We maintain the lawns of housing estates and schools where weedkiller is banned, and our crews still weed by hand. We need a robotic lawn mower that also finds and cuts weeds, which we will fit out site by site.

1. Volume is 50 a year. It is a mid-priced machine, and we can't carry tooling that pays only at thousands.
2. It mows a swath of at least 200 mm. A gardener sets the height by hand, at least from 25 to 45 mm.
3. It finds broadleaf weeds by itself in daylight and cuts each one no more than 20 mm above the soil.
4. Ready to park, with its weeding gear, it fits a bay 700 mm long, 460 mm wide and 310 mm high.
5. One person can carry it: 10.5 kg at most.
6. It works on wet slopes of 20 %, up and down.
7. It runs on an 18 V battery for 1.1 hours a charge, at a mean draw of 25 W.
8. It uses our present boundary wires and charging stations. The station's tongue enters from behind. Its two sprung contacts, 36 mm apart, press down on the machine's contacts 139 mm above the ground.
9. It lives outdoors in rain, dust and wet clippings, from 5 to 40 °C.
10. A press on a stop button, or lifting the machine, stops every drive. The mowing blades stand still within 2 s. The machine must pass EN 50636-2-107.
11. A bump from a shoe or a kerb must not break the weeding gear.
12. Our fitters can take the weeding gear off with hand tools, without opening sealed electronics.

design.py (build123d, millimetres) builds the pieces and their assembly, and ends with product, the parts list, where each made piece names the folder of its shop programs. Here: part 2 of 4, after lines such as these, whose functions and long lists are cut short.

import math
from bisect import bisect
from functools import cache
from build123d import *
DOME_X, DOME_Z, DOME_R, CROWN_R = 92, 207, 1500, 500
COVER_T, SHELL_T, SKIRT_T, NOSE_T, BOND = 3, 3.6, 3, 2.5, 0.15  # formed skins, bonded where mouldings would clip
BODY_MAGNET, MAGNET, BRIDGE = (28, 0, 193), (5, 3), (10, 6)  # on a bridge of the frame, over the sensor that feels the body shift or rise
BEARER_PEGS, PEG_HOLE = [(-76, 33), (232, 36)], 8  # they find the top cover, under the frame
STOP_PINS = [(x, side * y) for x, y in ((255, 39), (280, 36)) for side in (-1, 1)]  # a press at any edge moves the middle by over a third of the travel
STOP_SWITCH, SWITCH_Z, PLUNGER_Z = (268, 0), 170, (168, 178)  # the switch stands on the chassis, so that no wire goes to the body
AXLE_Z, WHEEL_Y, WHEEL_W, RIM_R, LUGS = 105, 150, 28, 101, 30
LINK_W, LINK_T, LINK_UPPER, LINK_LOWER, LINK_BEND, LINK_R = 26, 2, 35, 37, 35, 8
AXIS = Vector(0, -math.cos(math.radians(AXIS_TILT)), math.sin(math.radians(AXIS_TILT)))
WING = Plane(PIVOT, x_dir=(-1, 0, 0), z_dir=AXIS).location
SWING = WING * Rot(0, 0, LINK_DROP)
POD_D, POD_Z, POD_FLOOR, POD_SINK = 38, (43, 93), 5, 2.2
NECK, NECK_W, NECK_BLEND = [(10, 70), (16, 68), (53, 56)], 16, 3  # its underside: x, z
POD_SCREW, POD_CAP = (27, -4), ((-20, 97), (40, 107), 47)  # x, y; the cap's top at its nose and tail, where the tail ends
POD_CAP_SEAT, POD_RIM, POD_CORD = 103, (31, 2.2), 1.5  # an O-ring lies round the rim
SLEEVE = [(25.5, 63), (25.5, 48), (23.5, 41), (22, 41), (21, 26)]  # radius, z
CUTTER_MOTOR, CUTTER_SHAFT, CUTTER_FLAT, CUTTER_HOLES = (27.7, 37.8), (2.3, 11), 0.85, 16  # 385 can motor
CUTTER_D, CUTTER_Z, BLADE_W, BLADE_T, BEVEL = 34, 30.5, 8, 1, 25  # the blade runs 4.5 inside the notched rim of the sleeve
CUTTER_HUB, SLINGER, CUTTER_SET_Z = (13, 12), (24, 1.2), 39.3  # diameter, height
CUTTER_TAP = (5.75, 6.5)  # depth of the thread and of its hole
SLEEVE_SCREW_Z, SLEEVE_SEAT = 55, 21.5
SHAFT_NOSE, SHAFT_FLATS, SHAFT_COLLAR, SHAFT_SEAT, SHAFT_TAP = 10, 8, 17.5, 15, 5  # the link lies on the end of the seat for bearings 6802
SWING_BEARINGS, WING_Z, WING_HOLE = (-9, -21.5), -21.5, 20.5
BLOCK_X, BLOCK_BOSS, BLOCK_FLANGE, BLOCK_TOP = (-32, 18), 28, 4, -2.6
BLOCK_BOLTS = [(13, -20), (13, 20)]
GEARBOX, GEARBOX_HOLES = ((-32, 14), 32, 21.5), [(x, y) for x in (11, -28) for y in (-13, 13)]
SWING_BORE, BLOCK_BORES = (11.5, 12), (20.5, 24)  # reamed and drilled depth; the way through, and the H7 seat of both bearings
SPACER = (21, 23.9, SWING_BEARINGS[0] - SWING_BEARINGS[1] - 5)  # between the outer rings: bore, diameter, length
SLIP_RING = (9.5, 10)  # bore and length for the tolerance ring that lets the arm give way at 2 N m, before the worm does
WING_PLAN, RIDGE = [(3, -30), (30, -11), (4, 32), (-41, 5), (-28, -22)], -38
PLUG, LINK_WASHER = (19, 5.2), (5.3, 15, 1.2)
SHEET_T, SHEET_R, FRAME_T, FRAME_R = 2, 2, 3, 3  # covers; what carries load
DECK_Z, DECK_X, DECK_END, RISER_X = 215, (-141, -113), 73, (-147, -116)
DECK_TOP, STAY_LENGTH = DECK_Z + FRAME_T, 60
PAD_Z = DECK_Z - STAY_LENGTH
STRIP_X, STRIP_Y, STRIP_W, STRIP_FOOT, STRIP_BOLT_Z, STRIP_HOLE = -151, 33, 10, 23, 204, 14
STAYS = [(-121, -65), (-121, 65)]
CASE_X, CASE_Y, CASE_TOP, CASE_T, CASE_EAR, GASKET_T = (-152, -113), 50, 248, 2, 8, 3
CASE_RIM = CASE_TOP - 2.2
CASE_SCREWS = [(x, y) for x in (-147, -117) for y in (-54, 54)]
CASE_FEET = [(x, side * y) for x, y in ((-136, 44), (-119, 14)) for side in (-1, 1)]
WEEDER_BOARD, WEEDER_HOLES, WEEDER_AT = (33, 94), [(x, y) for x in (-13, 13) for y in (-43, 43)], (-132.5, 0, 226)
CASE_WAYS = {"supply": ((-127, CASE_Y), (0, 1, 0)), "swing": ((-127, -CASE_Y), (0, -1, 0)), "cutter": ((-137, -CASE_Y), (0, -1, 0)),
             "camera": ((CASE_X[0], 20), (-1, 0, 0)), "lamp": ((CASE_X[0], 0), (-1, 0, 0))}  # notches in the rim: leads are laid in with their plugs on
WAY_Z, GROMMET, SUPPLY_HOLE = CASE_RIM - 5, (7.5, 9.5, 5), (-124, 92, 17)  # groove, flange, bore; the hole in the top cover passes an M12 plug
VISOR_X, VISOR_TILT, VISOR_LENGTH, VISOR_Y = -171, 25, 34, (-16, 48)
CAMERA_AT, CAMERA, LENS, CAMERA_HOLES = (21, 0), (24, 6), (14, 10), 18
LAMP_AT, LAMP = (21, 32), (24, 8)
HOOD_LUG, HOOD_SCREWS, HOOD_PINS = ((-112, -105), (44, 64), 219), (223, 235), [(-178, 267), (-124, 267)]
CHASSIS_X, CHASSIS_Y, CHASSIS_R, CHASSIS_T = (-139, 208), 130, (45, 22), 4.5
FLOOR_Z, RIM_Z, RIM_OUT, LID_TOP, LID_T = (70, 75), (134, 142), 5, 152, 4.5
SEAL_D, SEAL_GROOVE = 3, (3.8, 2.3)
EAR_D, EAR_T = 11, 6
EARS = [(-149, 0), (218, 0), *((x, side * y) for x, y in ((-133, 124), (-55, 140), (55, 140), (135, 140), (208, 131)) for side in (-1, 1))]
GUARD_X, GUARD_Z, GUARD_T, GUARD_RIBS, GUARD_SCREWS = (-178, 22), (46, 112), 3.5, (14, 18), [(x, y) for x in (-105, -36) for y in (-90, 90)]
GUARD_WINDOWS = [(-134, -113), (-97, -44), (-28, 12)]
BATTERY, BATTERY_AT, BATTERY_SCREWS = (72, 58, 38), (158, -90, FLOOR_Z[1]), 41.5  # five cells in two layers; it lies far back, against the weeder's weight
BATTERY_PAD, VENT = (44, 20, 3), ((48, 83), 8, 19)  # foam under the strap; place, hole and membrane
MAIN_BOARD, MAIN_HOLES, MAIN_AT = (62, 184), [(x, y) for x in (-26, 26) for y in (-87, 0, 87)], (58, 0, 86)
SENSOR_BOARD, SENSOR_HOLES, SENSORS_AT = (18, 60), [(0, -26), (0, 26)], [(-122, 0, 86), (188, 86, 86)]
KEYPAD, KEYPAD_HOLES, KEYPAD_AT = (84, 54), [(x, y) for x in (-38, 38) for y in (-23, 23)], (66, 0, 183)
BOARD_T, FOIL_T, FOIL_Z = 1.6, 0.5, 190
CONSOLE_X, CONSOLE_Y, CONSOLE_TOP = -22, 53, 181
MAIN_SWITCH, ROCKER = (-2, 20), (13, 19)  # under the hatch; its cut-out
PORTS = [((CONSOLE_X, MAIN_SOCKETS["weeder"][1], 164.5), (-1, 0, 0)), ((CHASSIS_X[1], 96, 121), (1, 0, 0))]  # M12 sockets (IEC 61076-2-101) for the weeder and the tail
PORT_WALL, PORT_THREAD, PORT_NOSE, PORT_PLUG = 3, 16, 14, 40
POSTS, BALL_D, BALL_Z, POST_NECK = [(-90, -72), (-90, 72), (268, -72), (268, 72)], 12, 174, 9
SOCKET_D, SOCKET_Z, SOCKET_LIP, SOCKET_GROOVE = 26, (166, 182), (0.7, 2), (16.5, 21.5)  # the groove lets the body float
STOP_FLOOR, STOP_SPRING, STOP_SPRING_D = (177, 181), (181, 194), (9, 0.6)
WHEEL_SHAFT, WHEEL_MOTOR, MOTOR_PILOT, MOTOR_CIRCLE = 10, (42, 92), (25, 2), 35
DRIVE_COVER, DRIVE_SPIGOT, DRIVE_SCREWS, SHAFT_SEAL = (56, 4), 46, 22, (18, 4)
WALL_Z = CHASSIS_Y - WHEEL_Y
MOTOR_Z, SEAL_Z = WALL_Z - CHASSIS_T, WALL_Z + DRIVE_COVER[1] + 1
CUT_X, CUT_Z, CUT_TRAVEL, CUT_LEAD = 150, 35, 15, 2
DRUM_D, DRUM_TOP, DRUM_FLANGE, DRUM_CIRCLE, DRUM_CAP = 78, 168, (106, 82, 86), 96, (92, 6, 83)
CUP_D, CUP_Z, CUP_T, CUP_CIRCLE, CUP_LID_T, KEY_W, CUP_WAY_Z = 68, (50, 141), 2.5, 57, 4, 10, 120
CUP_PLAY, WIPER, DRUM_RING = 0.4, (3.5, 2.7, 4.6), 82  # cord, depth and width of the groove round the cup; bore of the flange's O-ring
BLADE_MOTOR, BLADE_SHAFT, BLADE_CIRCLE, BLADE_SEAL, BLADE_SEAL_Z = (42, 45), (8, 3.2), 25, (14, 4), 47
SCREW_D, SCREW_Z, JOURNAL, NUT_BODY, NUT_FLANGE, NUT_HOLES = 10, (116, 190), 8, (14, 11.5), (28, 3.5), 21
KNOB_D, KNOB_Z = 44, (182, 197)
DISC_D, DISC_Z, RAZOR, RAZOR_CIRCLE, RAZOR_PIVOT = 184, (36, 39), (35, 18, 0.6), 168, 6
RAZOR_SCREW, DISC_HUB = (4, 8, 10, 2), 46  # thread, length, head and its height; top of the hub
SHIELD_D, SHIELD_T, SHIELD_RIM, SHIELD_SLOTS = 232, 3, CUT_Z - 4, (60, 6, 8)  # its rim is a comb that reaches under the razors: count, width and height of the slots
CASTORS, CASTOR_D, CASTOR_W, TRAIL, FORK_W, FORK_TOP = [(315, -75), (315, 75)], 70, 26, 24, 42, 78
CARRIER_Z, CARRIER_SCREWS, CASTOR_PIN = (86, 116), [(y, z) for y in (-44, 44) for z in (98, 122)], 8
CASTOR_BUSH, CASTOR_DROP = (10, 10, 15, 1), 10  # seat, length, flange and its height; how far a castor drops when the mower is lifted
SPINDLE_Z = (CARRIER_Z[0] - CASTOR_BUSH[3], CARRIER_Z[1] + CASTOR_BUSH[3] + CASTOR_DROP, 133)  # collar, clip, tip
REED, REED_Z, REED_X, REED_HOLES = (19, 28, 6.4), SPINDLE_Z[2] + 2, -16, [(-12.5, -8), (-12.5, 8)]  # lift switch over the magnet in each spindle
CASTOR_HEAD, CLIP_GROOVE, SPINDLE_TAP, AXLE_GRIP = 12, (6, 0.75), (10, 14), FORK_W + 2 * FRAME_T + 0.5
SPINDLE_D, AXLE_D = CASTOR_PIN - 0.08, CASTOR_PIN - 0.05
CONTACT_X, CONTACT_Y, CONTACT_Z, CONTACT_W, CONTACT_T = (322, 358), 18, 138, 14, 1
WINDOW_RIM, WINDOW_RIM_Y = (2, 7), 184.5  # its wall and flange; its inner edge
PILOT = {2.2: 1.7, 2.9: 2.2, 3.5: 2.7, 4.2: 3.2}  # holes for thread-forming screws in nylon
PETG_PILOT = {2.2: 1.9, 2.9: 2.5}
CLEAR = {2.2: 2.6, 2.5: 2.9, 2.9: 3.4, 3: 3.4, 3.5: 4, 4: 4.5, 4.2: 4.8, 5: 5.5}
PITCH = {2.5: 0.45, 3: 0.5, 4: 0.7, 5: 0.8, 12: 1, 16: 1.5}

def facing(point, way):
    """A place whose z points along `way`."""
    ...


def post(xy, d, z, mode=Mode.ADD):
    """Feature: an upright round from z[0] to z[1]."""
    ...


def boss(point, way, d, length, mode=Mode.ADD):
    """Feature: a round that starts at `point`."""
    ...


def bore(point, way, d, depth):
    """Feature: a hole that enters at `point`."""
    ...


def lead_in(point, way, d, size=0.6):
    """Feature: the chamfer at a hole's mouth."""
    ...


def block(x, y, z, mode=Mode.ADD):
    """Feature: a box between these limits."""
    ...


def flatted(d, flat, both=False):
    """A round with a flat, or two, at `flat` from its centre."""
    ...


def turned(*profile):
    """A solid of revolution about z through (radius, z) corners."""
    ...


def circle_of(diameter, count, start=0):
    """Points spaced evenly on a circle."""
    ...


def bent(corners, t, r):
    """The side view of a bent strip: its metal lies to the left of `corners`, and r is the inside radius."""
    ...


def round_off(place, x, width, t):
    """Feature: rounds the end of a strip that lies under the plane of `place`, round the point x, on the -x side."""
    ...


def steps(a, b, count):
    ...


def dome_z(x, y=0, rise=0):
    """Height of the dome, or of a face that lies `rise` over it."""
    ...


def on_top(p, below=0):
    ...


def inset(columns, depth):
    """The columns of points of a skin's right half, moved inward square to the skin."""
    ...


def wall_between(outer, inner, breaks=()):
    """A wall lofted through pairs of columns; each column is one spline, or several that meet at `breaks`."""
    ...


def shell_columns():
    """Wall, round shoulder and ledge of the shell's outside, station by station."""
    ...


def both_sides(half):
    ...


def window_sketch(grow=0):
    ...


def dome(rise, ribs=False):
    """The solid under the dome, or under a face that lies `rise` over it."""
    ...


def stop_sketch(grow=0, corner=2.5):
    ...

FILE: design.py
def make_pod_cap():
    nose, tail, end = POD_CAP
    with BuildPart() as cap:
        with BuildSketch(Plane.XY.offset(POD_Z[1])) as plan:
            Circle(POD_D / 2 + 1)
            Polygon((8, 18.3), (8, -NECK_W / 2 - 1), (POD_SCREW[0], -NECK_W / 2 - 1), (POD_SCREW[0], -NECK_W / 2), (end, -NECK_W / 2), (end, NECK_W / 2), (32, NECK_W / 2 + 2), align=None)
            with Locations(POD_SCREW):
                Circle(7.5)
            fillet([v for v in plan.vertices() if 12 < v.X < 38 and v.Y < 0], 2.5)
        extrude(amount=20)
        with BuildSketch(Plane.XZ):
            Polygon((nose[0] - 6, POD_Z[1] - 6), (end + 3, POD_Z[1] - 6), tail, (nose[0] - 6, nose[1] - 1), align=None)
        extrude(amount=30, both=True, mode=Mode.INTERSECT)
        bore((*POD_SCREW, POD_Z[1]), (0, 0, 1), CLEAR[2.9], 20)
        bore((*POD_SCREW, POD_CAP_SEAT), (0, 0, 1), 6.5, 10)
        bore((0, 0, POD_Z[1]), (0, 0, 1), POD_RIM[0] + 1.5 * POD_CORD, POD_RIM[1] + 0.3)
        lead_in((0, 0, POD_Z[1]), (0, 0, 1), POD_RIM[0] + 1.5 * POD_CORD, 0.4)
    return cap.part


def make_sleeve():
    with BuildPart() as sleeve:
        with BuildSketch(Plane.XZ) as section:
            Polygon((POD_D / 2 + 0.15, SLEEVE[0][1]), (POD_D / 2 + 0.15, POD_Z[0]), (POD_D / 2 - 1.5, POD_Z[0]), (POD_D / 2 - 1.5, POD_Z[0] - 2), (CUTTER_D / 2 + 1.5, POD_Z[0] - 4), (CUTTER_D / 2 + 1.5, SLEEVE[-1][1]), *SLEEVE[::-1], align=None)
            lip = section.vertices().group_by(Axis.Y)[-1].sort_by(Axis.X)
            fillet(lip[-1], 3)
            chamfer(section.vertices().sort_by_distance(lip[0])[0], 0.8)
        revolve(axis=Axis.Z)
        for angle in steps(20, 380, 5)[:-1]:  # notches let the leaves in
            with BuildSketch(Plane(Rot(0, 0, angle) * Plane.YZ.location)):
                Polygon((-5, SLEEVE[-1][1] - 1), (5, SLEEVE[-1][1] - 1), (2, SLEEVE[-1][1] + 9), (-2, SLEEVE[-1][1] + 9), align=None)
            extrude(amount=30, mode=Mode.SUBTRACT)
        bore((0, POD_D / 2 - 1, SLEEVE_SCREW_Z), (0, 1, 0), CLEAR[3], 10)
        bore((0, SLEEVE_SEAT, SLEEVE_SCREW_Z), (0, 1, 0), 6.4, 10)
    return sleeve.part


def shell_room(wall):
    """The right half of what lies behind the shell's side, `wall` further in than its glue line."""
    columns = [c[:23] for c in inset(shell_columns(), SHELL_T + BOND + wall)]
    inward = lambda p: Vector(DOME_X + (p.X - DOME_X) * 0.7, p.Y * 0.7, p.Z)
    return wall_between(columns, [steps(inward(c[0]), inward(c[-1]), 22) for c in columns], breaks=(16,))


@cache
def window_rim():
    wall, flange = WINDOW_RIM
    with BuildPart() as rim:
        extrude(Plane.XZ.offset(-WINDOW_RIM_Y) * window_sketch(flange), amount=-25)
        with BuildPart(mode=Mode.SUBTRACT):  # leaves a flange for the glue
            add(shell_room(wall))
            extrude(Plane.XZ * window_sketch(wall), amount=-250, mode=Mode.SUBTRACT)
        add(shell_room(0), mode=Mode.INTERSECT)
        extrude(Plane.XZ * window_sketch(), amount=-250, mode=Mode.SUBTRACT)
    return rim.part


def make_window_rim_right():
    with BuildPart() as rim:
        add(window_rim())
    return rim.part


def make_window_rim_left():
    with BuildPart() as rim:
        add(window_rim().mirror(Plane.XZ))
    return rim.part


def chassis_plan(grow=0):
    with BuildSketch() as plan:
        with Locations((sum(CHASSIS_X) / 2, 0)):
            Rectangle(CHASSIS_X[1] - CHASSIS_X[0] + 2 * grow, 2 * (CHASSIS_Y + grow))
        for end, radius in zip((0, -1), CHASSIS_R):
            fillet(plan.vertices().group_by(Axis.X)[end], radius + grow)
    return plan.sketch


SEAL_LINE = (RIM_OUT - CHASSIS_T) / 2
DRIVES = [Rot(0, 0, turn) * Pos(0, -WHEEL_Y, AXLE_Z) * Rot(90, 0, 0) for turn in (0, 180)]
DRIVE_HOLES = [(x * DRIVE_SCREWS, y * DRIVE_SCREWS) for x in (-1, 1) for y in (-1, 1)]
BOARD_SCREWS = [(at[0] + x, at[1] + y, at[2]) for at, holes in ((MAIN_AT, MAIN_HOLES), *((at, SENSOR_HOLES) for at in SENSORS_AT)) for x, y in holes]
STRAP_Z = BATTERY_AT[2] + BATTERY[2] + BATTERY_PAD[2] - 1
STRAP_SCREWS = [(BATTERY_AT[0] + side * BATTERY_SCREWS, BATTERY_AT[1]) for side in (-1, 1)]


def port_hole(point, way):
    """Feature: the hole for an M12 socket, and the seat of its nut. The plug on its lead passes both."""
    bore(point, -Vector(way), PORT_THREAD + 0.4, PORT_WALL)
    bore(Vector(point) - Vector(way) * PORT_WALL, -Vector(way), 23, 3)


def ears_plan():
    """Lugs for the screws that close the chassis; each joins the wall with its full width."""
    wall = chassis_plan().face().outer_wire()
    with BuildSketch() as ears:
        for ear in EARS:
            SlotArc(Edge.make_line(ear, wall.closest_points(Vector(ear))[0]), EAR_D)
    return ears.sketch


def make_lower_chassis():
    (bottom, floor), (x0, x1), inner = FLOOR_Z, CHASSIS_X, CHASSIS_Y - CHASSIS_T
    with BuildPart() as tub:
        extrude(Pos(0, 0, bottom) * chassis_plan(), amount=RIM_Z[1] - bottom)
        fillet(tub.faces().sort_by(Axis.Z)[0].edges(), 5)
        extrude(Pos(0, 0, RIM_Z[0]) * chassis_plan(RIM_OUT), amount=RIM_Z[1] - RIM_Z[0])
        extrude(Pos(0, 0, RIM_Z[1]) * ears_plan(), amount=15, dir=(0, 0, -1))
        extrude(Pos(0, 0, floor) * chassis_plan(-CHASSIS_T), amount=RIM_Z[1], mode=Mode.SUBTRACT)
        with BuildSketch(Plane.XY.offset(RIM_Z[1])):  # groove for the seal
            add(chassis_plan(SEAL_LINE + SEAL_GROOVE[0] / 2))
            add(chassis_plan(SEAL_LINE - SEAL_GROOVE[0] / 2), mode=Mode.SUBTRACT)
        extrude(amount=-SEAL_GROOVE[1], mode=Mode.SUBTRACT)
        with BuildSketch(Plane.XY.offset(floor)):  # ribs on the floor
            with Locations((-28, 0), (MAIN_AT[0], 0), (CUT_X, 0)):
                Rectangle(3, 2 * inner + 1)
            with Locations(*((sum(CHASSIS_X) / 2, y) for y in (-68, 68))):
                Rectangle(x1 - x0 - 2 * CHASSIS_T + 1, 3)
        extrude(amount=7)
        with BuildSketch(Plane.XY.offset(floor)):  # ribs on the walls
            with Locations(*((x, side * (inner - 2)) for x in (-80, -45, 45, 105, 150) for side in (-1, 1))):
                Rectangle(3, 7)
        extrude(amount=RIM_Z[0] - floor)
        with BuildSketch(Plane.XY.offset(floor)):  # cradles for the wheel motors
            with Locations((0, -55), (0, 55)):
                Rectangle(40, 4)
        extrude(amount=20)
        with BuildSketch(Plane.XY.offset(floor)):  # bay for the battery
            with Locations(BATTERY_AT[:2]):
                RectangleRounded(BATTERY[0] + 6, BATTERY[1] + 6, 6)
        extrude(amount=10)
        with BuildSketch(Plane.XY.offset(floor)):
            with Locations(BATTERY_AT[:2]):
                RectangleRounded(BATTERY[0] + 0.8, BATTERY[1] + 0.8, 4)
        extrude(amount=10, mode=Mode.SUBTRACT)
        post((CUT_X, 0), DRUM_FLANGE[0], (floor, DRUM_FLANGE[1]))
        post((CUT_X, 0), DRUM_D + 0.4, (bottom, DRUM_FLANGE[1]), Mode.SUBTRACT)
        lead_in((CUT_X, 0, DRUM_FLANGE[1]), (0, 0, -1), DRUM_D + 0.4)
        add(Pos(CUT_X, 0, DRUM_FLANGE[1]) * ring_groove(DRUM_RING, 2), mode=Mode.SUBTRACT)
        with BuildSketch(Plane.XY.offset(floor)):
            with Locations(*(p[:2] for p in BOARD_SCREWS)):
                Circle(3.5)
        extrude(amount=MAIN_AT[2] - floor)
        for x, y in GUARD_SCREWS:
            post((x, y), 9, (floor, bottom + 13))
            bore((x, y, bottom), (0, 0, 1), PILOT[3.5], 11)
        for point in STRAP_SCREWS:
            post(point, 9, (floor, STRAP_Z))
            bore((*point, STRAP_Z), (0, 0, -1), PILOT[3.5], 11)
        for side in (-1, 1):
            for x, z in DRIVE_HOLES:
                boss((x, side * (CHASSIS_Y - 1), AXLE_Z + z), (0, -side, 0), 9, 12)
                bore((x, side * CHASSIS_Y, AXLE_Z + z), (0, -side, 0), PILOT[3.5], 11)
            bore((0, side * CHASSIS_Y, AXLE_Z), (0, -side, 0), DRIVE_SPIGOT + 0.3, 6)
            lead_in((0, side * CHASSIS_Y, AXLE_Z), (0, -side, 0), DRIVE_SPIGOT + 0.3, 0.4)
            bore((0, side * 50, AXLE_Z), (0, side, 0), WHEEL_MOTOR[0] + 0.6, 10)
        for y, z in CARRIER_SCREWS:
            boss((x1 - 1, y, z), (-1, 0, 0), 10, 14)
            bore((x1, y, z), (-1, 0, 0), PILOT[4.2], 13)
        port_hole(*PORTS[1])
        for points, depth, d in (([(x, y, RIM_Z[1]) for x, y in EARS], 14, 3.5), (BOARD_SCREWS, 10, 2.9), ([(CUT_X + x, y, DRUM_FLANGE[1]) for x, y in circle_of(DRUM_CIRCLE, 4, 45)], 10.3, 3.5)):
            with Locations(*points):
                Hole(PILOT[d] / 2, depth)
    return tub.part


def make_front_guard():
    (x0, x1), (foot, top), under, (count, pitch) = GUARD_X, GUARD_Z, FLOOR_Z[0] - GUARD_T, GUARD_RIBS
    with BuildPart() as guard:
        with BuildSketch(Plane.XY.offset(foot)) as plan:
            with Locations(((x0 + x1) / 2, 0)):
                Rectangle(x1 - x0, 2 * CHASSIS_Y - 4)
            fillet(plan.vertices().group_by(Axis.X)[0], 70)
        extrude(amount=top - foot)
        extrude(Pos(0, 0, FLOOR_Z[0] - foot) * offset(plan.sketch, -GUARD_T, mode=Mode.PRIVATE), amount=top, mode=Mode.SUBTRACT)
        block((CHASSIS_X[0] - 3, x1), (-CHASSIS_Y, CHASSIS_Y), (FLOOR_Z[0], top), Mode.SUBTRACT)  # leaves a second wall before the tub
        with BuildSketch(Plane.XY.offset(foot)):  # a comb that lets grass pass, and keeps fingers from the blades
            with GridLocations(0, pitch, 1, count + 1):
                Rectangle(500, pitch - 2.5)
        extrude(amount=under - foot, mode=Mode.SUBTRACT)
        with BuildSketch(Plane.XZ):
            Polygon((x0 - 1, under), (x0 - 1, foot - 1), (x0 + 60, foot - 1), align=None)
        extrude(amount=CHASSIS_Y, both=True, mode=Mode.SUBTRACT)
        for window in GUARD_WINDOWS:  # the tub's floor closes them
            block(window, (-6 * pitch + 3, 6 * pitch - 3), (under, FLOOR_Z[0]), Mode.SUBTRACT)
        for x, y in GUARD_SCREWS:
            bore((x, y, under), (0, 0, 1), CLEAR[3.5], GUARD_T)
    return guard.part


def ring_groove(bore_d, cord):
    """The groove under a face that takes an O-ring; it squeezes the cord by a quarter."""
    middle, half = (bore_d + cord) / 2, 0.65 * cord
    return turned((middle - half, 0), (middle - half, -0.75 * cord), (middle + half, -0.75 * cord), (middle + half, 0))


def console_plan(grow=0):
    with BuildSketch() as plan:
        with Locations(((CONSOLE_X - grow + CUT_X) / 2, 0)):
            Rectangle(CUT_X - CONSOLE_X + grow, 2 * (CONSOLE_Y + grow))
        fillet(plan.vertices().group_by(Axis.X)[0], 16 + grow)
        with Locations((CUT_X, 0)):
            Circle(CONSOLE_Y + grow)
    return plan.sketch


STRIP_SCREWS = [(STRIP_X + STRIP_FOOT - 5, side * STRIP_Y) for side in (-1, 1)]


def make_upper_chassis():
    rim, under = RIM_Z[1], LID_TOP - LID_T
    with BuildPart() as lid:
        extrude(Pos(0, 0, rim) * chassis_plan(), amount=LID_TOP - rim)
        chamfer(lid.faces().sort_by(Axis.Z)[-1].edges(), 2)
        with BuildSketch(Plane.XY.offset(rim)):
            add(chassis_plan(RIM_OUT))
            add(ears_plan())
            with Locations(*EARS):
                Circle(CLEAR[3.5] / 2, mode=Mode.SUBTRACT)
        extrude(amount=EAR_T)
        with BuildSketch(Plane.XY.offset(rim)):  # lip that finds the tub
            add(chassis_plan(-CHASSIS_T - 0.3))
        extrude(amount=-3)
        extrude(Pos(0, 0, LID_TOP) * console_plan(), amount=CONSOLE_TOP - LID_TOP)
        fillet(lid.faces().sort_by(Axis.Z)[-1].edges(), 5)
        extrude(Pos(0, 0, rim - 3) * chassis_plan(-CHASSIS_T - 2.3), amount=under - rim + 3, mode=Mode.SUBTRACT)
        with BuildSketch(Plane.XY.offset(under)):  # ribs
            with Locations(*((x, 0) for x in (-70, -10, 60, 130))):
                Rectangle(2.5, 2 * CHASSIS_Y - 10)
            with Locations(*((sum(CHASSIS_X) / 2, y) for y in (-62, 62))):
                Rectangle(CHASSIS_X[1] - CHASSIS_X[0] - 10, 2.5)
        extrude(amount=-6)
        extrude(Pos(0, 0, rim - 1) * console_plan(-4), amount=CONSOLE_TOP - 3 - rim, mode=Mode.SUBTRACT)
        with BuildSketch(Plane.XY.offset(CONSOLE_TOP)):  # well for the keypad
            with Locations(KEYPAD_AT[:2]):
                RectangleRounded(KEYPAD[0] + 12, KEYPAD[1] + 12, 6)
                RectangleRounded(KEYPAD[0] + 2, KEYPAD[1] + 2, 2, mode=Mode.SUBTRACT)
        extrude(amount=FOIL_Z - CONSOLE_TOP)
        block((KEYPAD_AT[0] - 32, KEYPAD_AT[0] + 32), (-22, 22), (CONSOLE_TOP - 5, CONSOLE_TOP), Mode.SUBTRACT)
        for x, y in KEYPAD_HOLES:
            post((KEYPAD_AT[0] + x, y), 7, (KEYPAD_AT[2] - 12, KEYPAD_AT[2]))
            bore((KEYPAD_AT[0] + x, y, KEYPAD_AT[2]), (0, 0, -1), PILOT[2.9], 10)
        post((CUT_X, 0), 15, (CONSOLE_TOP, KNOB_Z[0] + 2))  # collar round the height screw
        post((CUT_X, 0), JOURNAL + 0.8, (CONSOLE_TOP - 4, KNOB_Z[0] + 2), Mode.SUBTRACT)
        lead_in((CUT_X, 0, CONSOLE_TOP - 3), (0, 0, 1), JOURNAL + 0.8)
        post((CUT_X, 0), JOURNAL + 3.2, (CONSOLE_TOP - 1.3, CONSOLE_TOP + 1.3), Mode.SUBTRACT)  # its O-ring also keeps the knob from creeping
        for x, y in STRIP_SCREWS:  # pads, with cheeks that keep the strips from turning
            reach = (CHASSIS_X[0] - RIM_OUT, STRIP_X + STRIP_FOOT)
            block(reach, (y - 8, y + 8), (rim + EAR_T, PAD_Z + 2))
            block(reach, (y - STRIP_W / 2 - 0.3, y + STRIP_W / 2 + 0.3), (PAD_Z, PAD_Z + 2), Mode.SUBTRACT)
        for points, top, depth in ((POSTS[:2], LID_TOP, 12.5), (STRIP_SCREWS, PAD_Z, 11.2)):
            for x, y in points:
                post((x, y), 9, (top - depth - 1.3, LID_TOP))
                bore((x, y, top), (0, 0, -1), PILOT[3.5], depth)
        for x, y in STAYS:
            post((x, y), 11, (PAD_Z - 12, PAD_Z))
            bore((x, y, PAD_Z), (0, 0, -1), 5, 10)
        port_hole(*PORTS[0])
        with Locations((*MAIN_SWITCH, CONSOLE_TOP)):
            Box(ROCKER[0] + 0.2, ROCKER[1] + 0.2, 10, mode=Mode.SUBTRACT)
        post(VENT[0], VENT[1], (under, LID_TOP), Mode.SUBTRACT)
    return lid.part


def make_battery_strap():
    with BuildPart() as strap:
        with BuildSketch():
            RectangleRounded(2 * BATTERY_SCREWS + 7, 26, 5)
            with Locations((-BATTERY_SCREWS, 0), (BATTERY_SCREWS, 0)):
                Circle(CLEAR[3.5] / 2, mode=Mode.SUBTRACT)
            with GridLocations(60, 12, 2, 2):  # slots for cable ties
                SlotOverall(8, 3, mode=Mode.SUBTRACT)
        extrude(amount=SHEET_T)
    return strap.part


def make_drive_cover():
    size, thick = DRIVE_COVER
    with BuildPart() as cover:
        with BuildSketch(Plane.XY.offset(WALL_Z)):
            RectangleRounded(size, size, 6)
            with Locations(*DRIVE_HOLES):
                Circle(CLEAR[3.5] / 2, mode=Mode.SUBTRACT)
        extrude(amount=thick)
        post((0, 0), DRIVE_SPIGOT, (MOTOR_Z, WALL_Z))
        chamfer(cover.faces().sort_by(Axis.Z)[0].edges(), 0.6)
        post((0, 0), SHAFT_SEAL[0] + 7, (WALL_Z, SEAL_Z + SHAFT_SEAL[1]))
        add(Pos(0, 0, WALL_Z) * Rot(180, 0, 0) * ring_groove(49, 2), mode=Mode.SUBTRACT)
        bore((0, 0, MOTOR_Z), (0, 0, 1), MOTOR_PILOT[0] + 0.2, MOTOR_PILOT[1] + 0.3)
        bore((0, 0, MOTOR_Z), (0, 0, 1), WHEEL_SHAFT + 2, 20)
        bore((0, 0, SEAL_Z), (0, 0, 1), SHAFT_SEAL[0] - 0.2, SHAFT_SEAL[1])
        lead_in((0, 0, SEAL_Z + SHAFT_SEAL[1]), (0, 0, -1), SHAFT_SEAL[0], 0.4)
        with Locations(*((x, y, WALL_Z + thick) for x, y in circle_of(MOTOR_CIRCLE, 4))):
            Hole(CLEAR[4] / 2)
    return cover.part


LID_Z = (CUP_Z[1], CUP_Z[1] + CUP_LID_T)


def cable_slot(z, width):
    """Feature: the way of the blade motor's lead. It is open at the top, so that the lead is laid in with its plug on."""
    with BuildPart(mode=Mode.PRIVATE) as slot:
        with BuildSketch(Plane.YZ):
            with Locations((0, (z + DRUM_TOP) / 2)):
                SlotCenterToCenter(DRUM_TOP - z, width, rotation=90)
        extrude(amount=-DRUM_D)
    add(slot.part, mode=Mode.SUBTRACT)


def make_drum():
    flange, under, over = DRUM_FLANGE
    with BuildPart() as drum:
        post((0, 0), DRUM_D, (FLOOR_Z[0], DRUM_TOP))
        chamfer(drum.faces().sort_by(Axis.Z)[0].edges(), 0.6)
        post((0, 0), flange, (under, over))
        with BuildSketch(Plane.XY.offset(over)):  # ribs
            with PolarLocations(DRUM_D / 2 + 1, 6, start_angle=30 + 22.5):
                Rectangle(6, 2.5)
        extrude(amount=34)
        for x, y in circle_of(DRUM_CAP[2], 3):
            post((x, y), 8, (DRUM_TOP - 14, DRUM_TOP))
            bore((x, y, DRUM_TOP), (0, 0, -1), PILOT[2.9], 12)
        post((0, 0), CUP_D + CUP_PLAY, (FLOOR_Z[0], DRUM_TOP), Mode.SUBTRACT)
        lead_in((0, 0, DRUM_TOP), (0, 0, -1), CUP_D + CUP_PLAY)
        post((0, 0), CUP_D + 2 * WIPER[1], (WIPER_Z - WIPER[2] / 2, WIPER_Z + WIPER[2] / 2), Mode.SUBTRACT)
        block((-KEY_W / 2 - 0.3, KEY_W / 2 + 0.3), (0, DRUM_D), (LID_Z[0] - CUT_TRAVEL, DRUM_TOP), Mode.SUBTRACT)
        cable_slot(CUP_WAY_Z - CUT_TRAVEL - 2, 14)
        with Locations(*((x, y, over) for x, y in circle_of(DRUM_CIRCLE, 4, 45))):
            Hole(CLEAR[3.5] / 2)
    return drum.part


WIPER_Z = FLOOR_Z[0] + 6


def make_drum_cap():
    d, thick, holes = DRUM_CAP
    with BuildPart() as cap:
        post((0, 0), d, (DRUM_TOP, DRUM_TOP + thick))
        block((-KEY_W / 2, KEY_W / 2), (CUP_D / 2 + 0.5, DRUM_D / 2), (LID_Z[1] + CUT_TRAVEL, DRUM_TOP))  # upper stop
        with BuildSketch(Plane.XY.offset(DRUM_TOP)):
            with PolarLocations(24, 3, start_angle=60):
                Circle(11)
            Circle(JOURNAL / 2 + 0.15)
        extrude(amount=thick, mode=Mode.SUBTRACT)
        lead_in((0, 0, DRUM_TOP), (0, 0, 1), JOURNAL + 0.3, 0.3)
        with Locations(*((x, y, DRUM_TOP + thick) for x, y in circle_of(holes, 3))):
            CounterBoreHole(CLEAR[2.9] / 2, 3.2, 3)
    return cap.part


def make_motor_cup():
    floor = CUP_Z[0] + 4
    with BuildPart() as cup:
        post((0, 0), CUP_D, CUP_Z)
        chamfer(cup.faces().sort_by(Axis.Z)[0].edges(), 1)
        post((0, 0), CUP_D - 2 * CUP_T, (floor, CUP_Z[1]), Mode.SUBTRACT)
        for x, y in circle_of(CUP_CIRCLE, 3):
            post((x, y), 7.5, (floor, CUP_Z[1]))
            bore((x, y, CUP_Z[1]), (0, 0, -1), PILOT[2.9], 11)
            bore((x, y, CUP_Z[0]), (0, 0, 1), PILOT[2.9], 12)
        post((0, 0), BLADE_SEAL[0] + 4, (BLADE_SEAL_Z, CUP_Z[0]))
        post((0, 0), BLADE_SEAL[0] - 0.2, (BLADE_SEAL_Z, floor), Mode.SUBTRACT)  # seat of the shaft seal
        lead_in((0, 0, BLADE_SEAL_Z), (0, 0, 1), BLADE_SEAL[0], 0.4)
        bore((0, 0, floor), (0, 0, -1), 16.3, 2.3)
        with Locations((0, 0, floor)):
            with PolarLocations(BLADE_CIRCLE / 2, 4, start_angle=45):
                Hole(CLEAR[3] / 2)
        add(Pos(0, 0, floor) * ring_groove(33, 2), mode=Mode.SUBTRACT)  # seals the motor's face outside its screws
        cable_slot(CUP_WAY_Z, 9)
    return cup.part


def make_cup_lid():
    with BuildPart() as lid:
        with BuildSketch(Plane.XY.offset(LID_Z[0])):
            Circle(CUP_D / 2)
            Rectangle(KEY_W, DRUM_D / 2, align=(Align.CENTER, Align.MIN))  # key that runs in the drum's slot
            with Locations(*circle_of(CUP_CIRCLE, 3)):
                Circle(CLEAR[2.9] / 2, mode=Mode.SUBTRACT)
        extrude(amount=CUP_LID_T)
        post((0, 0), NUT_FLANGE[0] + 2, (LID_Z[1] - 11, LID_Z[0]))
        with Locations((0, 0, LID_Z[1])):
            Hole(NUT_BODY[0] / 2 + 0.15)
            with PolarLocations(NUT_HOLES / 2, 2, start_angle=90):
                Hole(PILOT[2.9] / 2)
        lead_in((0, 0, LID_Z[1]), (0, 0, -1), NUT_BODY[0] + 0.3, 0.4)
    return lid.part


def make_knob():
    with BuildPart() as knob:
        with BuildSketch(Plane.XY.offset(KNOB_Z[0])):
            Circle(KNOB_D / 2)
            with PolarLocations(KNOB_D / 2 + 3, 8):
                Circle(6, mode=Mode.SUBTRACT)
        extrude(amount=KNOB_Z[1] - KNOB_Z[0])
        bore((0, 0, KNOB_Z[0]), (0, 0, 1), 32, 2.5)
        extrude(Pos(0, 0, KNOB_Z[0]) * flatted(JOURNAL + 0.2, JOURNAL / 2 - 0.9), amount=SCREW_Z[1] - KNOB_Z[0], mode=Mode.SUBTRACT)
        lead_in((0, 0, KNOB_Z[0] + 2.5), (0, 0, 1), JOURNAL + 0.2, 0.4)
        with Locations((0, 0, KNOB_Z[1])):
            CounterBoreHole(CLEAR[4] / 2, 5, KNOB_Z[1] - SCREW_Z[1] - 3)
    return knob.part


def make_shield():
    under, r = CUP_Z[0] - SHIELD_T, SHIELD_D / 2
    with BuildPart() as shield:
        add(turned((17, under), (r - 4.5, under), (r - 3, under - 1.5), (r - 3, SHIELD_RIM), (r, SHIELD_RIM), (r, under), (r - 3, CUP_Z[0]), (17, CUP_Z[0])))
        add(turned((CUP_D / 2 + 0.3, CUP_Z[0]), (CUP_D / 2 + 3, CUP_Z[0]), (CUP_D / 2 + 3, CUP_Z[0] + 3), (CUP_D / 2 + 0.8, CUP_Z[0] + 3), (CUP_D / 2 + 0.3, CUP_Z[0] + 2.5)))
        with BuildSketch(Plane.XY.offset(CUP_Z[0])):
            with PolarLocations((CUP_D / 2 + r - 4) / 2, 12):
                Rectangle(r - CUP_D / 2 - 8, 2.5)
        extrude(amount=2.5)
        with BuildSketch(Plane.XY.offset(SHIELD_RIM)):  # grass passes, a finger does not
            with PolarLocations(r - 1.5, SHIELD_SLOTS[0]):
                Rectangle(8, SHIELD_SLOTS[1])
        extrude(amount=SHIELD_SLOTS[2], mode=Mode.SUBTRACT)
        with Locations(*((x, y, CUP_Z[0]) for x, y in circle_of(CUP_CIRCLE, 3))):
            Hole(CLEAR[2.9] / 2)
    return shield.part


def make_disc():
    under, over = DISC_Z
    with BuildPart() as disc:
        post((0, 0), DISC_D, DISC_Z)
        chamfer(disc.faces().sort_by(Axis.Z)[0].edges(), 0.8)
        post((0, 0), 18, (over, DISC_HUB))
        with BuildSketch(Plane.XY.offset(over)):
            with PolarLocations(RAZOR_CIRCLE / 4 + 3, 6):
                Rectangle(RAZOR_CIRCLE / 2 - 6, 3)
        extrude(amount=3)
        for x, y in circle_of(RAZOR_CIRCLE, 3):
            post((x, y), 12, (over, over + 6))
            bore((x, y, under), (0, 0, 1), RAZOR_SCREW[0] + 1, 12)  # for a brass insert
        extrude(Pos(0, 0, over) * flatted(BLADE_SHAFT[0] + 0.2, BLADE_SHAFT[1] + 0.1), amount=12, mode=Mode.SUBTRACT)
        lead_in((0, 0, DISC_HUB), (0, 0, -1), BLADE_SHAFT[0] + 0.2, 0.4)
        bore((0, 0, under), (0, 0, 1), CLEAR[4], 5)
    return disc.part

def make_castor_carrier():
    (bottom, top), wall, (x, y) = CARRIER_Z, CHASSIS_X[1], CASTORS[1]
    plan = [(wall, 57), (255, 84), (x, y + 12), (CONTACT_X[0] + 18, 30)]
    with BuildPart() as carrier:
        with BuildSketch(Plane.XY.offset(bottom)) as outside:
            Polygon(*((a, -b) for a, b in plan), *plan[::-1], align=None)
        extrude(amount=top - bottom - 6)
        extrude(Pos(0, 0, 4) * offset(outside.sketch, -4.5, kind=Kind.INTERSECTION, mode=Mode.PRIVATE), amount=40, mode=Mode.SUBTRACT)
        block((wall, wall + 5), (-56, 56), (bottom, CARRIER_SCREWS[-1][1] + 4.5))
        for side in (-1, 1):
            with BuildSketch(Plane.XZ.offset(side * 28)):
                Polygon((wall, bottom), (CONTACT_X[0] + 16, bottom), (CONTACT_X[0] + 16, top), (x - 40, top - 6), (wall, top + 10), align=None)
            extrude(amount=1.5, both=True)
        block((CONTACT_X[0] + 1, CONTACT_X[0] + 17), (-29.5, 29.5), (CONTACT_Z - 12, CONTACT_Z))  # bridge for the charging contacts
        for side in (-1, 1):
            block((CONTACT_X[0] + 1, CONTACT_X[0] + 17), (side * 28 - 1.5, side * 28 + 1.5), (bottom, CONTACT_Z))
            bore((CONTACT_X[0] + 6, side * CONTACT_Y, CONTACT_Z), (0, 0, -1), PILOT[2.9], 10)
            post((CONTACT_X[0] + 14, side * CONTACT_Y), 3, (CONTACT_Z, CONTACT_Z + 1.5))
        for point in POSTS[2:]:
            post(point, 16, (bottom, LID_TOP))
            bore((*point, LID_TOP), (0, 0, -1), PILOT[3.5], 12.5)
            bore((*point, bottom), (0, 0, 1), 10, LID_TOP - bottom - 16)
        for (cx, cy), (px, py) in zip(CASTORS, POSTS[2:]):  # shelf for the lift switch, and seat for two flanged bushes
            post((cx, cy), 30, CARRIER_Z)
            block((px + 6, cx - 8), (cy - REED[1] / 2, cy + REED[1] / 2), (REED_Z - 10, REED_Z))
            block((px + 6, cx - 12), (py - 2, py + 2), (bottom, REED_Z))
            for a, b in REED_HOLES:
                bore((cx + a, cy + b, REED_Z), (0, 0, -1), PILOT[2.9], 10)
            post((cx, cy), CASTOR_BUSH[0], CARRIER_Z, Mode.SUBTRACT)
            for z, way in ((bottom, 1), (top, -1)):
                lead_in((cx, cy, z), (0, 0, way), CASTOR_BUSH[0], 0.4)
        post(STOP_SWITCH, 26, (bottom, SWITCH_Z))  # tower for the stop switch, with a window for its lead
        post(STOP_SWITCH, 18, (bottom, SWITCH_Z - 4), Mode.SUBTRACT)
        post(STOP_SWITCH, 12.2, (SWITCH_Z - 4, SWITCH_Z), Mode.SUBTRACT)
        lead_in((*STOP_SWITCH, SWITCH_Z), (0, 0, -1), 12.2, 0.3)
        bore((*STOP_SWITCH, SWITCH_Z - 32), (0, 1, 0), 12, 14)
        for y, z in CARRIER_SCREWS:
            bore((wall, y, z), (1, 0, 0), CLEAR[4.2], 5)
        for side in (-1, 1):
            bore((x, side * CARRIER_SCREWS[-1][0], CARRIER_SCREWS[0][1]), (1, 0, 0), 10, 30)  # lets a driver through
            bore((240, side * 14, bottom), (0, 0, 1), 10, 4)  # drains
    return carrier.part


def make_castor_fork():
    half, axle = FORK_W / 2 + FRAME_T, CASTOR_D / 2
    with BuildPart() as fork:
        extrude(Plane.YZ * bent([(half, axle - 12), (half, FORK_TOP), (-half, FORK_TOP), (-half, axle - 12)], FRAME_T, FRAME_R), amount=50, both=True)
        with BuildSketch(Plane.XZ) as side:
            Polygon((-13, FORK_TOP), (-13, FORK_TOP - 12), (TRAIL - 9, axle - 11), (TRAIL + 11, axle - 11), (TRAIL + 11, axle + 6), (15, FORK_TOP - 12), (15, FORK_TOP), align=None)
            fillet(side.vertices().filter_by_position(Axis.Y, 0, FORK_TOP - 10), 8)
        extrude(amount=half, both=True, mode=Mode.INTERSECT)
        bore((TRAIL, -half, axle), (0, 1, 0), CASTOR_PIN + 0.2, 2 * half)
        bore((0, 0, FORK_TOP), (0, 0, -1), CLEAR[5], FRAME_T)
    return fork.part


def clip_groove(z, d=CASTOR_PIN):
    """Corners of the groove for an E-clip DIN 6799 size 6, which lies on z."""
    root, width = CLIP_GROOVE
    return [(d / 2, z), (root / 2, z), (root / 2, z + width), (d / 2, z + width)]


def make_castor_spindle():
    r, head, (collar, clip, tip), pocket = SPINDLE_D / 2, CASTOR_HEAD / 2, SPINDLE_Z, MAGNET[0] / 2 + 0.05
    with BuildPart() as spindle:
        add(turned((0, FORK_TOP), (head - 0.3, FORK_TOP), (head, FORK_TOP + 0.3), (head, collar), (r, collar), *clip_groove(clip, 2 * r), (r, tip - 0.5), (r - 0.5, tip),
                   (pocket, tip), (pocket, tip - MAGNET[1]), (0, tip - MAGNET[1] - 0.6 * pocket)))
        tapped((0, 0, FORK_TOP), (0, 0, 1), 5, *SPINDLE_TAP)
    return spindle.part


def tapped(point, way, d, thread, depth):
    """Feature: a blind tapped hole, with the drill's point."""
    core = (d - PITCH[d]) / 2
    add(facing(point, way) * turned((0, 0), (d / 2, 0), (d / 2, thread), (core, thread), (core, depth), (0, depth + 0.6 * core)), mode=Mode.SUBTRACT)


def make_castor_axle():
    r, head, length = AXLE_D / 2, CASTOR_HEAD / 2, AXLE_GRIP
    with BuildPart() as axle:
        add(turned((0, -2), (head - 0.4, -2), (head, -1.6), (head, 0), (r, 0), *clip_groove(length, 2 * r), (r, length + 2.5), (r - 0.5, length + 3), (0, length + 3)))
    return axle.part


def make_castor_wheel():
    r, half, hub, hole = CASTOR_D / 2, CASTOR_W / 2, FORK_W / 2 - 0.4, CASTOR_PIN / 2 + 0.12
    with BuildPart() as wheel:
        with BuildSketch(Plane.XZ) as section:
            side = [(hole, hub - 0.5), (hole + 0.5, hub), (8, hub), (9, 2), (r - 5, 2), (r - 6, half), (r, half)]
            Polygon(*side, *((a, -b) for a, b in side[::-1]), align=None)
            fillet(section.vertices().group_by(Axis.X)[-1], 4.5)
        revolve(axis=Axis.Z)
        with PolarLocations(r / 2 + 1.5, 6):
            Box(r - 11, 2.5, CASTOR_W - 6)
    return wheel.part


def make_contact():
    x0, x1 = CONTACT_X
    with BuildPart() as contact:  # the station's sprung tongue slides up its bent tip
        extrude(Plane.XZ * bent([(0, 0), (x1 - x0 - 8, 0), (x1 - x0, -5)], CONTACT_T, 3), amount=CONTACT_W / 2, both=True)
        for x, d in ((6, CLEAR[2.9]), (14, 3.3)):
            bore((x, 0, 0), (0, 0, 1), d, CONTACT_T)
    return contact.part


POST_SEAT = BALL_Z - 0.5


def make_post():
    neck, r = POST_NECK / 2, BALL_D / 2
    with BuildPart() as pillar:
        with BuildSketch(Plane.XZ):
            Polygon((0, LID_TOP), (8, LID_TOP), (8, LID_TOP + 4), (neck, LID_TOP + 10), (neck, BALL_Z), (0, BALL_Z), align=None)
            with Locations((0, BALL_Z)):
                Circle(r)
            with Locations((CLEAR[3.5] / 2, LID_TOP)):
                Rectangle(10, BALL_Z + 3.5 - LID_TOP, align=Align.MIN, mode=Mode.INTERSECT)
        revolve(axis=Axis.Z)
        bore((0, 0, POST_SEAT), (0, 0, 1), 7, 10)
    return pillar.part


def socket_cups(points):
    """Feature: cups that hold the rubber sockets behind a lip, so that they stay when the body is lifted off."""
    (lip, height), mouth = SOCKET_LIP, SOCKET_Z[0] - SOCKET_LIP[1]
    for point in points:
        post(point, SOCKET_D + 6, (mouth, 200))
        post(point, SOCKET_D - 0.1, SOCKET_Z, Mode.SUBTRACT)  # grips the rubber
        post(point, SOCKET_D - 2 * lip, (mouth, mouth + height), Mode.SUBTRACT)
        lead_in((*point, mouth), (0, 0, 1), SOCKET_D - 2 * lip, 1)


def bearer_peg(point):
    """Feature: a peg that enters the top cover."""
    d, top = PEG_HOLE - 0.3, dome_z(*point) - 1
    add(Pos(*point) * turned((0, top - 6), (d / 2, top - 6), (d / 2, top - 0.5), (d / 2 - 0.5, top), (0, top)))


def peg_tab(point, toward):
    """Feature: the tab that carries a peg; the cover's underside trims it."""
    with BuildPart(mode=Mode.PRIVATE) as tab:
        with BuildSketch(Plane.XY.offset(dome_z(*point) - 8)):
            SlotArc(Edge.make_line(point, toward), 12)
        extrude(amount=8)
    add(tab.part)


def make_front_bearer():
    x, y = POSTS[1]
    with BuildPart() as bearer:
        block((x - 12, x + 10), (-y, y), (SOCKET_Z[1], 200))
        add(dome(-COVER_T - BOND - 3), mode=Mode.SUBTRACT)
        block((x - 1.5, x + 1.5), (-y, y), (SOCKET_Z[1] - 6, 200))
        socket_cups(POSTS[:2])
        pegs = [(BEARER_PEGS[0][0], side * BEARER_PEGS[0][1]) for side in (-1, 1)]
        for peg in pegs:
            peg_tab(peg, (x, peg[1]))
        add(dome(-COVER_T - BOND), mode=Mode.INTERSECT)
        for peg in pegs:
            bearer_peg(peg)
    return bearer.part


def under_cover(x, y, depth):
    """A slab of the right half, between these x and out to y, whose top lies `depth` under the cover's face."""
    rows = [[on_top(Vector(a, b), depth) for a in steps(*x, 8)] for b in steps(0, y, 8)]
    return wall_between(rows, [[Vector(p.X, p.Y, 150) for p in row] for row in rows])


def make_rear_bearer():
    reach = ((220, 310), 95)
    with BuildPart() as half:
        extrude(Pos(0, 0, STOP_FLOOR[0]) * stop_sketch(9, corner=8), amount=25)
        with BuildPart(mode=Mode.SUBTRACT):  # leaves a flange for the glue
            add(under_cover(*reach, COVER_T + BOND + 3))
            extrude(Pos(0, 0, 140) * stop_sketch(3.5, corner=6), amount=80, mode=Mode.SUBTRACT)
        block((POSTS[3][0] - 8, POSTS[3][0] + 8), (48, 64), (STOP_FLOOR[0], 200))
        socket_cups(POSTS[3:])
        peg_tab(BEARER_PEGS[1], Vector(BEARER_PEGS[1]) + Vector(3, 2))
        extrude(Pos(0, 0, STOP_FLOOR[1]) * stop_sketch(0.7, corner=3.2), amount=25, mode=Mode.SUBTRACT)
        add(under_cover(*reach, COVER_T + BOND), mode=Mode.INTERSECT)
        bearer_peg(BEARER_PEGS[1])
    with BuildPart() as bearer:
        add(both_sides(half.part))
        for point, d in (*((pin, 7.6) for pin in STOP_PINS), (STOP_SWITCH, 11), ((288, -14), 4), ((288, 14), 4)):
            post(point, d, STOP_FLOOR, Mode.SUBTRACT)
            lead_in((*point, STOP_FLOOR[1]), (0, 0, -1), d, 0.3)
    return bearer.part


def make_stop_spring():
    outer, wire = STOP_SPRING_D
    with BuildPart() as spring:
        post((0, 0), outer, (0, STOP_SPRING[1] - STOP_SPRING[0]))
        bore((0, 0, 0), (0, 0, 1), outer - 2 * wire, 20)
    return spring.part


def board(size, holes, d):
    with BuildPart() as bare:
        with BuildSketch():
            RectangleRounded(*size, 2)
            with Locations(*holes):
                Circle(d / 2, mode=Mode.SUBTRACT)
        extrude(amount=BOARD_T)
    return bare.part


def make_main_board():
    return board(MAIN_BOARD, MAIN_HOLES, 3.2)


def make_sensor_board():
    return board(SENSOR_BOARD, SENSOR_HOLES, 3.2)


def make_keypad_board():
    return board(KEYPAD, KEYPAD_HOLES, 3.2)


def make_weeder_board():
    return board(WEEDER_BOARD, WEEDER_HOLES, 2.7)


def make_keypad_foil():
    with BuildPart() as foil:
        with BuildSketch():
            RectangleRounded(KEYPAD[0] + 11, KEYPAD[1] + 11, 5.5)
        extrude(amount=FOIL_T)
    return foil.part


def make_strip():
    height = STRIP_BOLT_Z + STRIP_W / 2 - PAD_Z
    with BuildPart() as strip:
        extrude(Plane.XZ * bent([(0, height), (0, 0), (STRIP_FOOT, 0)], FRAME_T, FRAME_R), amount=STRIP_W / 2, both=True)
        round_off(Plane((FRAME_T, 0, height - STRIP_W / 2), x_dir=(0, 0, -1), z_dir=(1, 0, 0)).location, 0, STRIP_W, FRAME_T)
        bore((0, 0, height - STRIP_W / 2), (1, 0, 0), CLEAR[3], FRAME_T)
        bore((STRIP_FOOT - 5, 0, 0), (0, 0, 1), CLEAR[3.5], FRAME_T)
    return strip.part


def make_base(drilled=True):
    """The holes in the tabs, and the gearbox's hole next to the ridge, are drilled after bending."""
    wing, top, face = Plane(WING * Pos(0, 0, WING_Z)), DECK_TOP, STRIP_X + FRAME_T
    low, ridge = (wing.from_local_coords((0, b, 0)) for b in (RIDGE + 7, RIDGE))
    foot = ridge - AXIS * ((ridge.Z - top) / AXIS.Z)
    with BuildPart() as base:
        extrude(Plane.YZ.offset(RISER_X[0]) * bent([(foot.Y + 5, top), (foot.Y, top), (ridge.Y, ridge.Z), (low.Y, low.Z)], FRAME_T, FRAME_R), amount=RISER_X[1] - RISER_X[0], dir=(1, 0, 0))
        with BuildSketch(wing) as plate:
            Polygon((WING_PLAN[0][0], RIDGE + 6), *WING_PLAN, (WING_PLAN[-1][0], RIDGE + 6), align=None)
            fillet(plate.vertices().filter_by_position(Axis.Y, RIDGE + 12, 100), 5)
        extrude(amount=-FRAME_T)
        with BuildSketch(Plane.XY.offset(DECK_Z)) as deck:
            Polygon((RISER_X[0], foot.Y + 4), (RISER_X[1], foot.Y + 4), (RISER_X[1], foot.Y + 5), (DECK_X[1], foot.Y + 8), (DECK_X[1], DECK_END), (DECK_X[0], DECK_END), (DECK_X[0], -50), (RISER_X[0], -56), align=None)
            fillet(deck.vertices().group_by(Axis.Y)[-1], 4)
        extrude(amount=FRAME_T)
        for y in (-STRIP_Y, STRIP_Y):  # tabs for the strips, tapped M3
            extrude(Plane.XZ.offset(-y) * bent([(DECK_X[0] + 1, top), (face, top), (face, STRIP_BOLT_Z - 5)], FRAME_T, FRAME_R), amount=6, both=True)
            if drilled:
                bore((face, y, STRIP_BOLT_Z), (1, 0, 0), 3, FRAME_T)
        for points, d in ((STAYS, CLEAR[4]), (CASE_FEET, CLEAR[3])):
            for x, y in points:
                bore((x, y, DECK_Z), (0, 0, 1), d, FRAME_T)
        with BuildSketch(Plane(SWING * Pos(0, 0, WING_Z))):
            Circle(WING_HOLE / 2)
            with Locations(*(hole for hole in GEARBOX_HOLES if drilled or hole != min(GEARBOX_HOLES)), *BLOCK_BOLTS):
                Circle(CLEAR[3] / 2)
        extrude(amount=-FRAME_T, mode=Mode.SUBTRACT)
    return base.part


def block_plan():
    with BuildSketch() as plan:
        side = [(BLOCK_X[0], 17), (-2, 17), (7, 24.5), (BLOCK_X[1], 24.5)]
        Polygon(*((x, -y) for x, y in side), *side[::-1], align=None)
        fillet(plan.vertices().filter_by_position(Axis.X, -3, -1), 7)
        fillet([v for v in plan.vertices() if abs(v.Y) > 24 or v.X < BLOCK_X[0] + 1], 4)
    return plan.sketch


def make_bearing_block():
    with BuildPart() as housing:
        extrude(Pos(0, 0, WING_Z) * block_plan(), amount=BLOCK_FLANGE)
        post((0, 0), BLOCK_BOSS, (WING_Z, BLOCK_TOP))
        for d, end in zip(BLOCK_BORES, (BLOCK_TOP, SWING_BEARINGS[0] + 5)):
            post((0, 0), d, (WING_Z, end), Mode.SUBTRACT)
        lead_in((0, 0, WING_Z), (0, 0, 1), BLOCK_BORES[-1], 0.3)
        with Locations(*((x, y, WING_Z + BLOCK_FLANGE) for x, y in (*GEARBOX_HOLES, *BLOCK_BOLTS))):
            Hole(CLEAR[3] / 2)
    return housing.part


def make_bearing_spacer():
    inner, outer, length = SPACER
    with BuildPart() as spacer:
        post((0, 0), outer, (0, length))
        post((0, 0), inner, (0, length), Mode.SUBTRACT)
    return spacer.part


def make_swing_shaft():
    (front, rear), nose, seat, collar = SWING_BEARINGS, SHAFT_NOSE / 2, SHAFT_SEAT / 2, SHAFT_COLLAR / 2
    r, (reamed, drilled) = SLIP_RING[0] / 2, SWING_BORE
    with BuildPart() as shaft:
        add(turned((0, -0.2), (nose - 0.3, -0.2), (nose, -0.5), (nose, -LINK_T), (seat - 0.3, -LINK_T), (seat, -LINK_T - 0.3), (seat, front), (collar, front), (collar, rear + 5),
                   (seat, rear + 5), (seat, rear + 0.3), (seat - 0.3, rear), (0, rear)))
        for side in (-1, 1):  # flats for the link
            block((-10, 10), sorted((side * SHAFT_FLATS / 2, side * 10)), (-LINK_T, 0), Mode.SUBTRACT)
        add(Pos(0, 0, rear) * turned((0, 0), (r + 0.3, 0), (r, 0.3), (r, reamed), (r - 0.1, reamed), (r - 0.1, drilled), (0, drilled + 0.6 * (r - 0.1))), mode=Mode.SUBTRACT)
        bore((0, 0, 0), (0, 0, -1), SHAFT_TAP, 10)
    return shaft.part


def make_hub_plug():
    d, height = PLUG
    with BuildPart() as plug:
        post((0, 0), d, (0, height))
        chamfer(plug.faces().sort_by(Axis.Z)[-1].edges(), 0.6)
        bore((0, 0, 0), (0, 0, 1), LINK_WASHER[1] + 0.4, height - 1)
    return plug.part


def case_plan(grow=0):
    with BuildSketch() as plan:
        with Locations((sum(CASE_X) / 2, 0)):
            RectangleRounded(CASE_X[1] - CASE_X[0] + 2 * grow, 2 * (CASE_Y + grow), 3 + grow)
    return plan.sketch


NOTCHES = {name: Plane((*point, WAY_Z), x_dir=(0, 0, 1), z_dir=way).location * Pos(0, 0, -CASE_T) for name, (point, way) in CASE_WAYS.items()}  # x up, z outward from the inner face
NOTCH_WALL = CASE_T + 1


def notch_sketch(width):
    """A U that is open at the case's rim."""
    with BuildSketch() as notch:
        Circle(width / 2)
        Rectangle(CASE_RIM - WAY_Z, width, align=(Align.MIN, Align.CENTER))
    return notch.sketch


def make_case():
    bottom, rim = DECK_TOP, CASE_RIM  # the ears stand proud, so that the foam gasket is squeezed by a quarter
    with BuildPart() as case:
        extrude(Pos(0, 0, bottom) * case_plan(), amount=rim - bottom)
        loft([(Pos(0, 0, z) * case_plan(grow)).face() for z, grow in ((rim - 2.5, -0.1), (rim - 1.2, 1), (rim, 1))], ruled=True)
        with BuildSketch(Plane.XY.offset(bottom)):  # ribs
            with Locations(*((sum(CASE_X) / 2, y) for y in (-42, -26, -10, 10, 30, 42))):
                Rectangle(CASE_X[1] - CASE_X[0] + 2, 2)
        extrude(amount=rim - 1 - bottom)
        with BuildSketch(Plane.XY.offset(bottom)):
            with Locations(*((x, math.copysign(CASE_Y + CASE_EAR / 2, y)) for x, y in CASE_SCREWS)):
                RectangleRounded(CASE_EAR + 2, CASE_EAR + 1, 1.5)
        extrude(amount=rim - bottom)
        for x, y in CASE_SCREWS:
            post((x, y), 5.4, (rim, CASE_TOP))
        for place in NOTCHES.values():  # the wall is as thick as the rim round each notch
            with Locations(place * Pos(rim - WAY_Z, 0, 0)):
                Box(rim - bottom, GROMMET[1] + 2, NOTCH_WALL, align=(Align.MAX, Align.CENTER, Align.MIN))
        extrude(Pos(0, 0, bottom + 2.4) * case_plan(-CASE_T), amount=40, mode=Mode.SUBTRACT)
        for x, y in WEEDER_HOLES:
            post((WEEDER_AT[0] + x, y), 6, (bottom, WEEDER_AT[2]))
            bore((WEEDER_AT[0] + x, y, WEEDER_AT[2]), (0, 0, -1), PETG_PILOT[2.2], 6)
        for x, y in CASE_FEET:
            post((x, y), 9, (bottom, bottom + 7.2))
            bore((x, y, bottom), (0, 0, 1), 4, 6)
        for place in NOTCHES.values():
            extrude(place * notch_sketch(GROMMET[0]), amount=NOTCH_WALL, dir=Plane(place).z_dir, mode=Mode.SUBTRACT)
        for x, y in CASE_SCREWS:
            bore((x, y, CASE_TOP), (0, 0, -1), PETG_PILOT[2.9], 9.5)
        for x, y in CASE_SCREWS[2:]:
            for z in HOOD_SCREWS:
                bore((HOOD_LUG[0][0], y, z), (-1, 0, 0), 4, 7)
    return case.part


def make_case_gasket():
    with BuildPart() as gasket:
        with BuildSketch():
            add(case_plan(1))
            add(case_plan(-CASE_T), mode=Mode.SUBTRACT)
        extrude(amount=GASKET_T)
    return gasket.part


VISOR = Pos(VISOR_X, 0, CASE_TOP) * Rot(0, VISOR_TILT, 0) * Rot(0, 180, 0)  # x runs forward under the visor, z toward the lawn
EYE_SCREWS = [(x, y + side * CAMERA_HOLES / 2) for x, y in (CAMERA_AT, LAMP_AT) for side in (-1, 1)]


def make_case_lid():
    tip = (VISOR * Pos(VISOR_LENGTH, 0, 0)).position
    with BuildPart() as lid:
        with BuildSketch(Plane.XY.offset(CASE_TOP)):
            with Locations((sum(CASE_X) / 2 - 0.25, 0)):
                RectangleRounded(CASE_X[1] - CASE_X[0] + 1.5, 2 * (CASE_Y + CASE_EAR + 1), 3)
            with Locations(*CASE_SCREWS):
                Circle(CLEAR[2.9] / 2, mode=Mode.SUBTRACT)
        extrude(amount=SHEET_T)
        extrude(Plane.XZ.offset(-VISOR_Y[0]) * bent([(tip.X, tip.Z), (VISOR_X, CASE_TOP), (CASE_X[0] + 2, CASE_TOP)], SHEET_T, SHEET_R), amount=VISOR_Y[1] - VISOR_Y[0], dir=(0, 1, 0))
        with BuildSketch(Plane(VISOR)):
            with Locations(*EYE_SCREWS):
                Circle(CLEAR[2.5] / 2)
        extrude(amount=-SHEET_T, mode=Mode.SUBTRACT)
    return lid.part


def make_cutter_hub():
    (d, height), (disc, thick) = CUTTER_HUB, SLINGER
    with BuildPart() as hub:
        add(turned((0, 0), (d / 2, 0), (d / 2, height - thick), (disc / 2, height - thick), (disc / 2, height), (0, height)))
        bore((0, 0, height), (0, 0, -1), CUTTER_SHAFT[0], height)  # reamed for the motor's shaft
        tapped((0, 0, 0), (0, 0, 1), 3, *CUTTER_TAP)
        block((-d, d), (-BLADE_W / 2 - 0.1, BLADE_W / 2 + 0.1), (0, BLADE_T), Mode.SUBTRACT)
        bore((0, 0, CUTTER_SET_Z - CUTTER_Z), (0, 1, 0), 3, d / 2 + 1)
    return hub.part


def make_cutter_blade():
    run = BLADE_T / math.tan(math.radians(BEVEL))
    with BuildPart() as blade:
        with BuildSketch():
            Circle(CUTTER_D / 2)
            Rectangle(CUTTER_D + 2, BLADE_W, mode=Mode.INTERSECT)
            Circle(CLEAR[3] / 2, mode=Mode.SUBTRACT)
        extrude(amount=BLADE_T)
        for turn in (0, 180):  # the leading edge of each wing is ground
            with BuildSketch(Plane(Rot(0, 0, turn) * Plane.YZ.offset(CUTTER_HUB[0] / 2 + 1).location)):
                Polygon((-BLADE_W / 2, 0), (-BLADE_W / 2 + run, BLADE_T), (-BLADE_W / 2, BLADE_T), align=None)
            extrude(amount=CUTTER_D / 2, mode=Mode.SUBTRACT)
    return blade.part


# ---- Bought parts
def screw(d, length, head, height, dome=0.0, socket=None, point=0.12):
    """A screw with a hexagon socket, or else a cross recess; its head stands on z = 0."""
    tip = d * point
    with BuildPart() as piece:
        add(turned((0, -length), (d / 2 - min(tip, 0.4 * d), -length), (d / 2, tip - length), (d / 2, 0), (head / 2, 0), (head / 2, height * (0.9 - dome)), (head / 2 * (0.92 - dome * 0.6), height), (0, height)))
        with BuildSketch(Plane.XY.offset(height)):
            if socket:
                RegularPolygon(socket / 2, 6, major_radius=False)
            else:
                Rectangle(head * 0.5, d * 0.2)
                Rectangle(d * 0.2, head * 0.5)
        extrude(amount=-height / 2, mode=Mode.SUBTRACT)
    return piece.part


@cache
def make_tapping(d, length):
    return screw(d, length, 1.9 * d, 0.83 * d, 0.35, point=0.8)


@cache
def make_cap_screw(d, length):
    return screw(d, length, {3: 5.5, 4: 7, 5: 8.5}[d], d, socket=d - 1 if d > 3 else 2.5)


@cache
def make_button_screw(d, length):
    return screw(d, length, 1.9 * d, 0.55 * d, 0.65, socket={3: 2, 4: 2.5, 5: 3}[d])


@cache
def make_pan_screw(d, length):
    return screw(d, length, {2.5: 5, 3: 5.6}[d], {2.5: 2.1, 3: 2.4}[d], 0.4)


def make_set_screw(d, length):
    with BuildPart() as piece:
        add(turned((0, -length), (0.38 * d, -length), (d / 2, 0.12 * d - length), (d / 2, 0), (0, 0)))
        with BuildSketch():
            RegularPolygon(d / 4, 6, major_radius=False)
        extrude(amount=-d / 2, mode=Mode.SUBTRACT)
    return piece.part


def make_razor_screw():
    d, length, head, height = RAZOR_SCREW
    shoulder = DISC_Z[0] - CUT_Z
    with BuildPart() as piece:
        add(screw(d, length + shoulder, head, height, 0.4))
        post((0, 0), RAZOR_PIVOT, (-shoulder, 0))
    return piece.part


def make_magnet():
    return turned((0, 0), (MAGNET[0] / 2, 0), (MAGNET[0] / 2, MAGNET[1]), (0, MAGNET[1]))


@cache
def make_ring(inner, outer, height):
    """A washer, an insert or the ring of a bearing, standing on z = 0."""
    return turned((inner / 2, 0), (outer / 2, 0), (outer / 2, height), (inner / 2, height))


def make_insert(d, length):
    return turned((d / 2, -length), (d / 2 + 0.5, -length), (d / 2 + 0.5, 0), (d / 2, 0))


def make_nut(d, flats, height):
    with BuildPart() as nut:
        with BuildSketch():
            RegularPolygon(flats / 2, 6, major_radius=False)
            Circle(d / 2, mode=Mode.SUBTRACT)
        extrude(amount=height)
    return nut.part
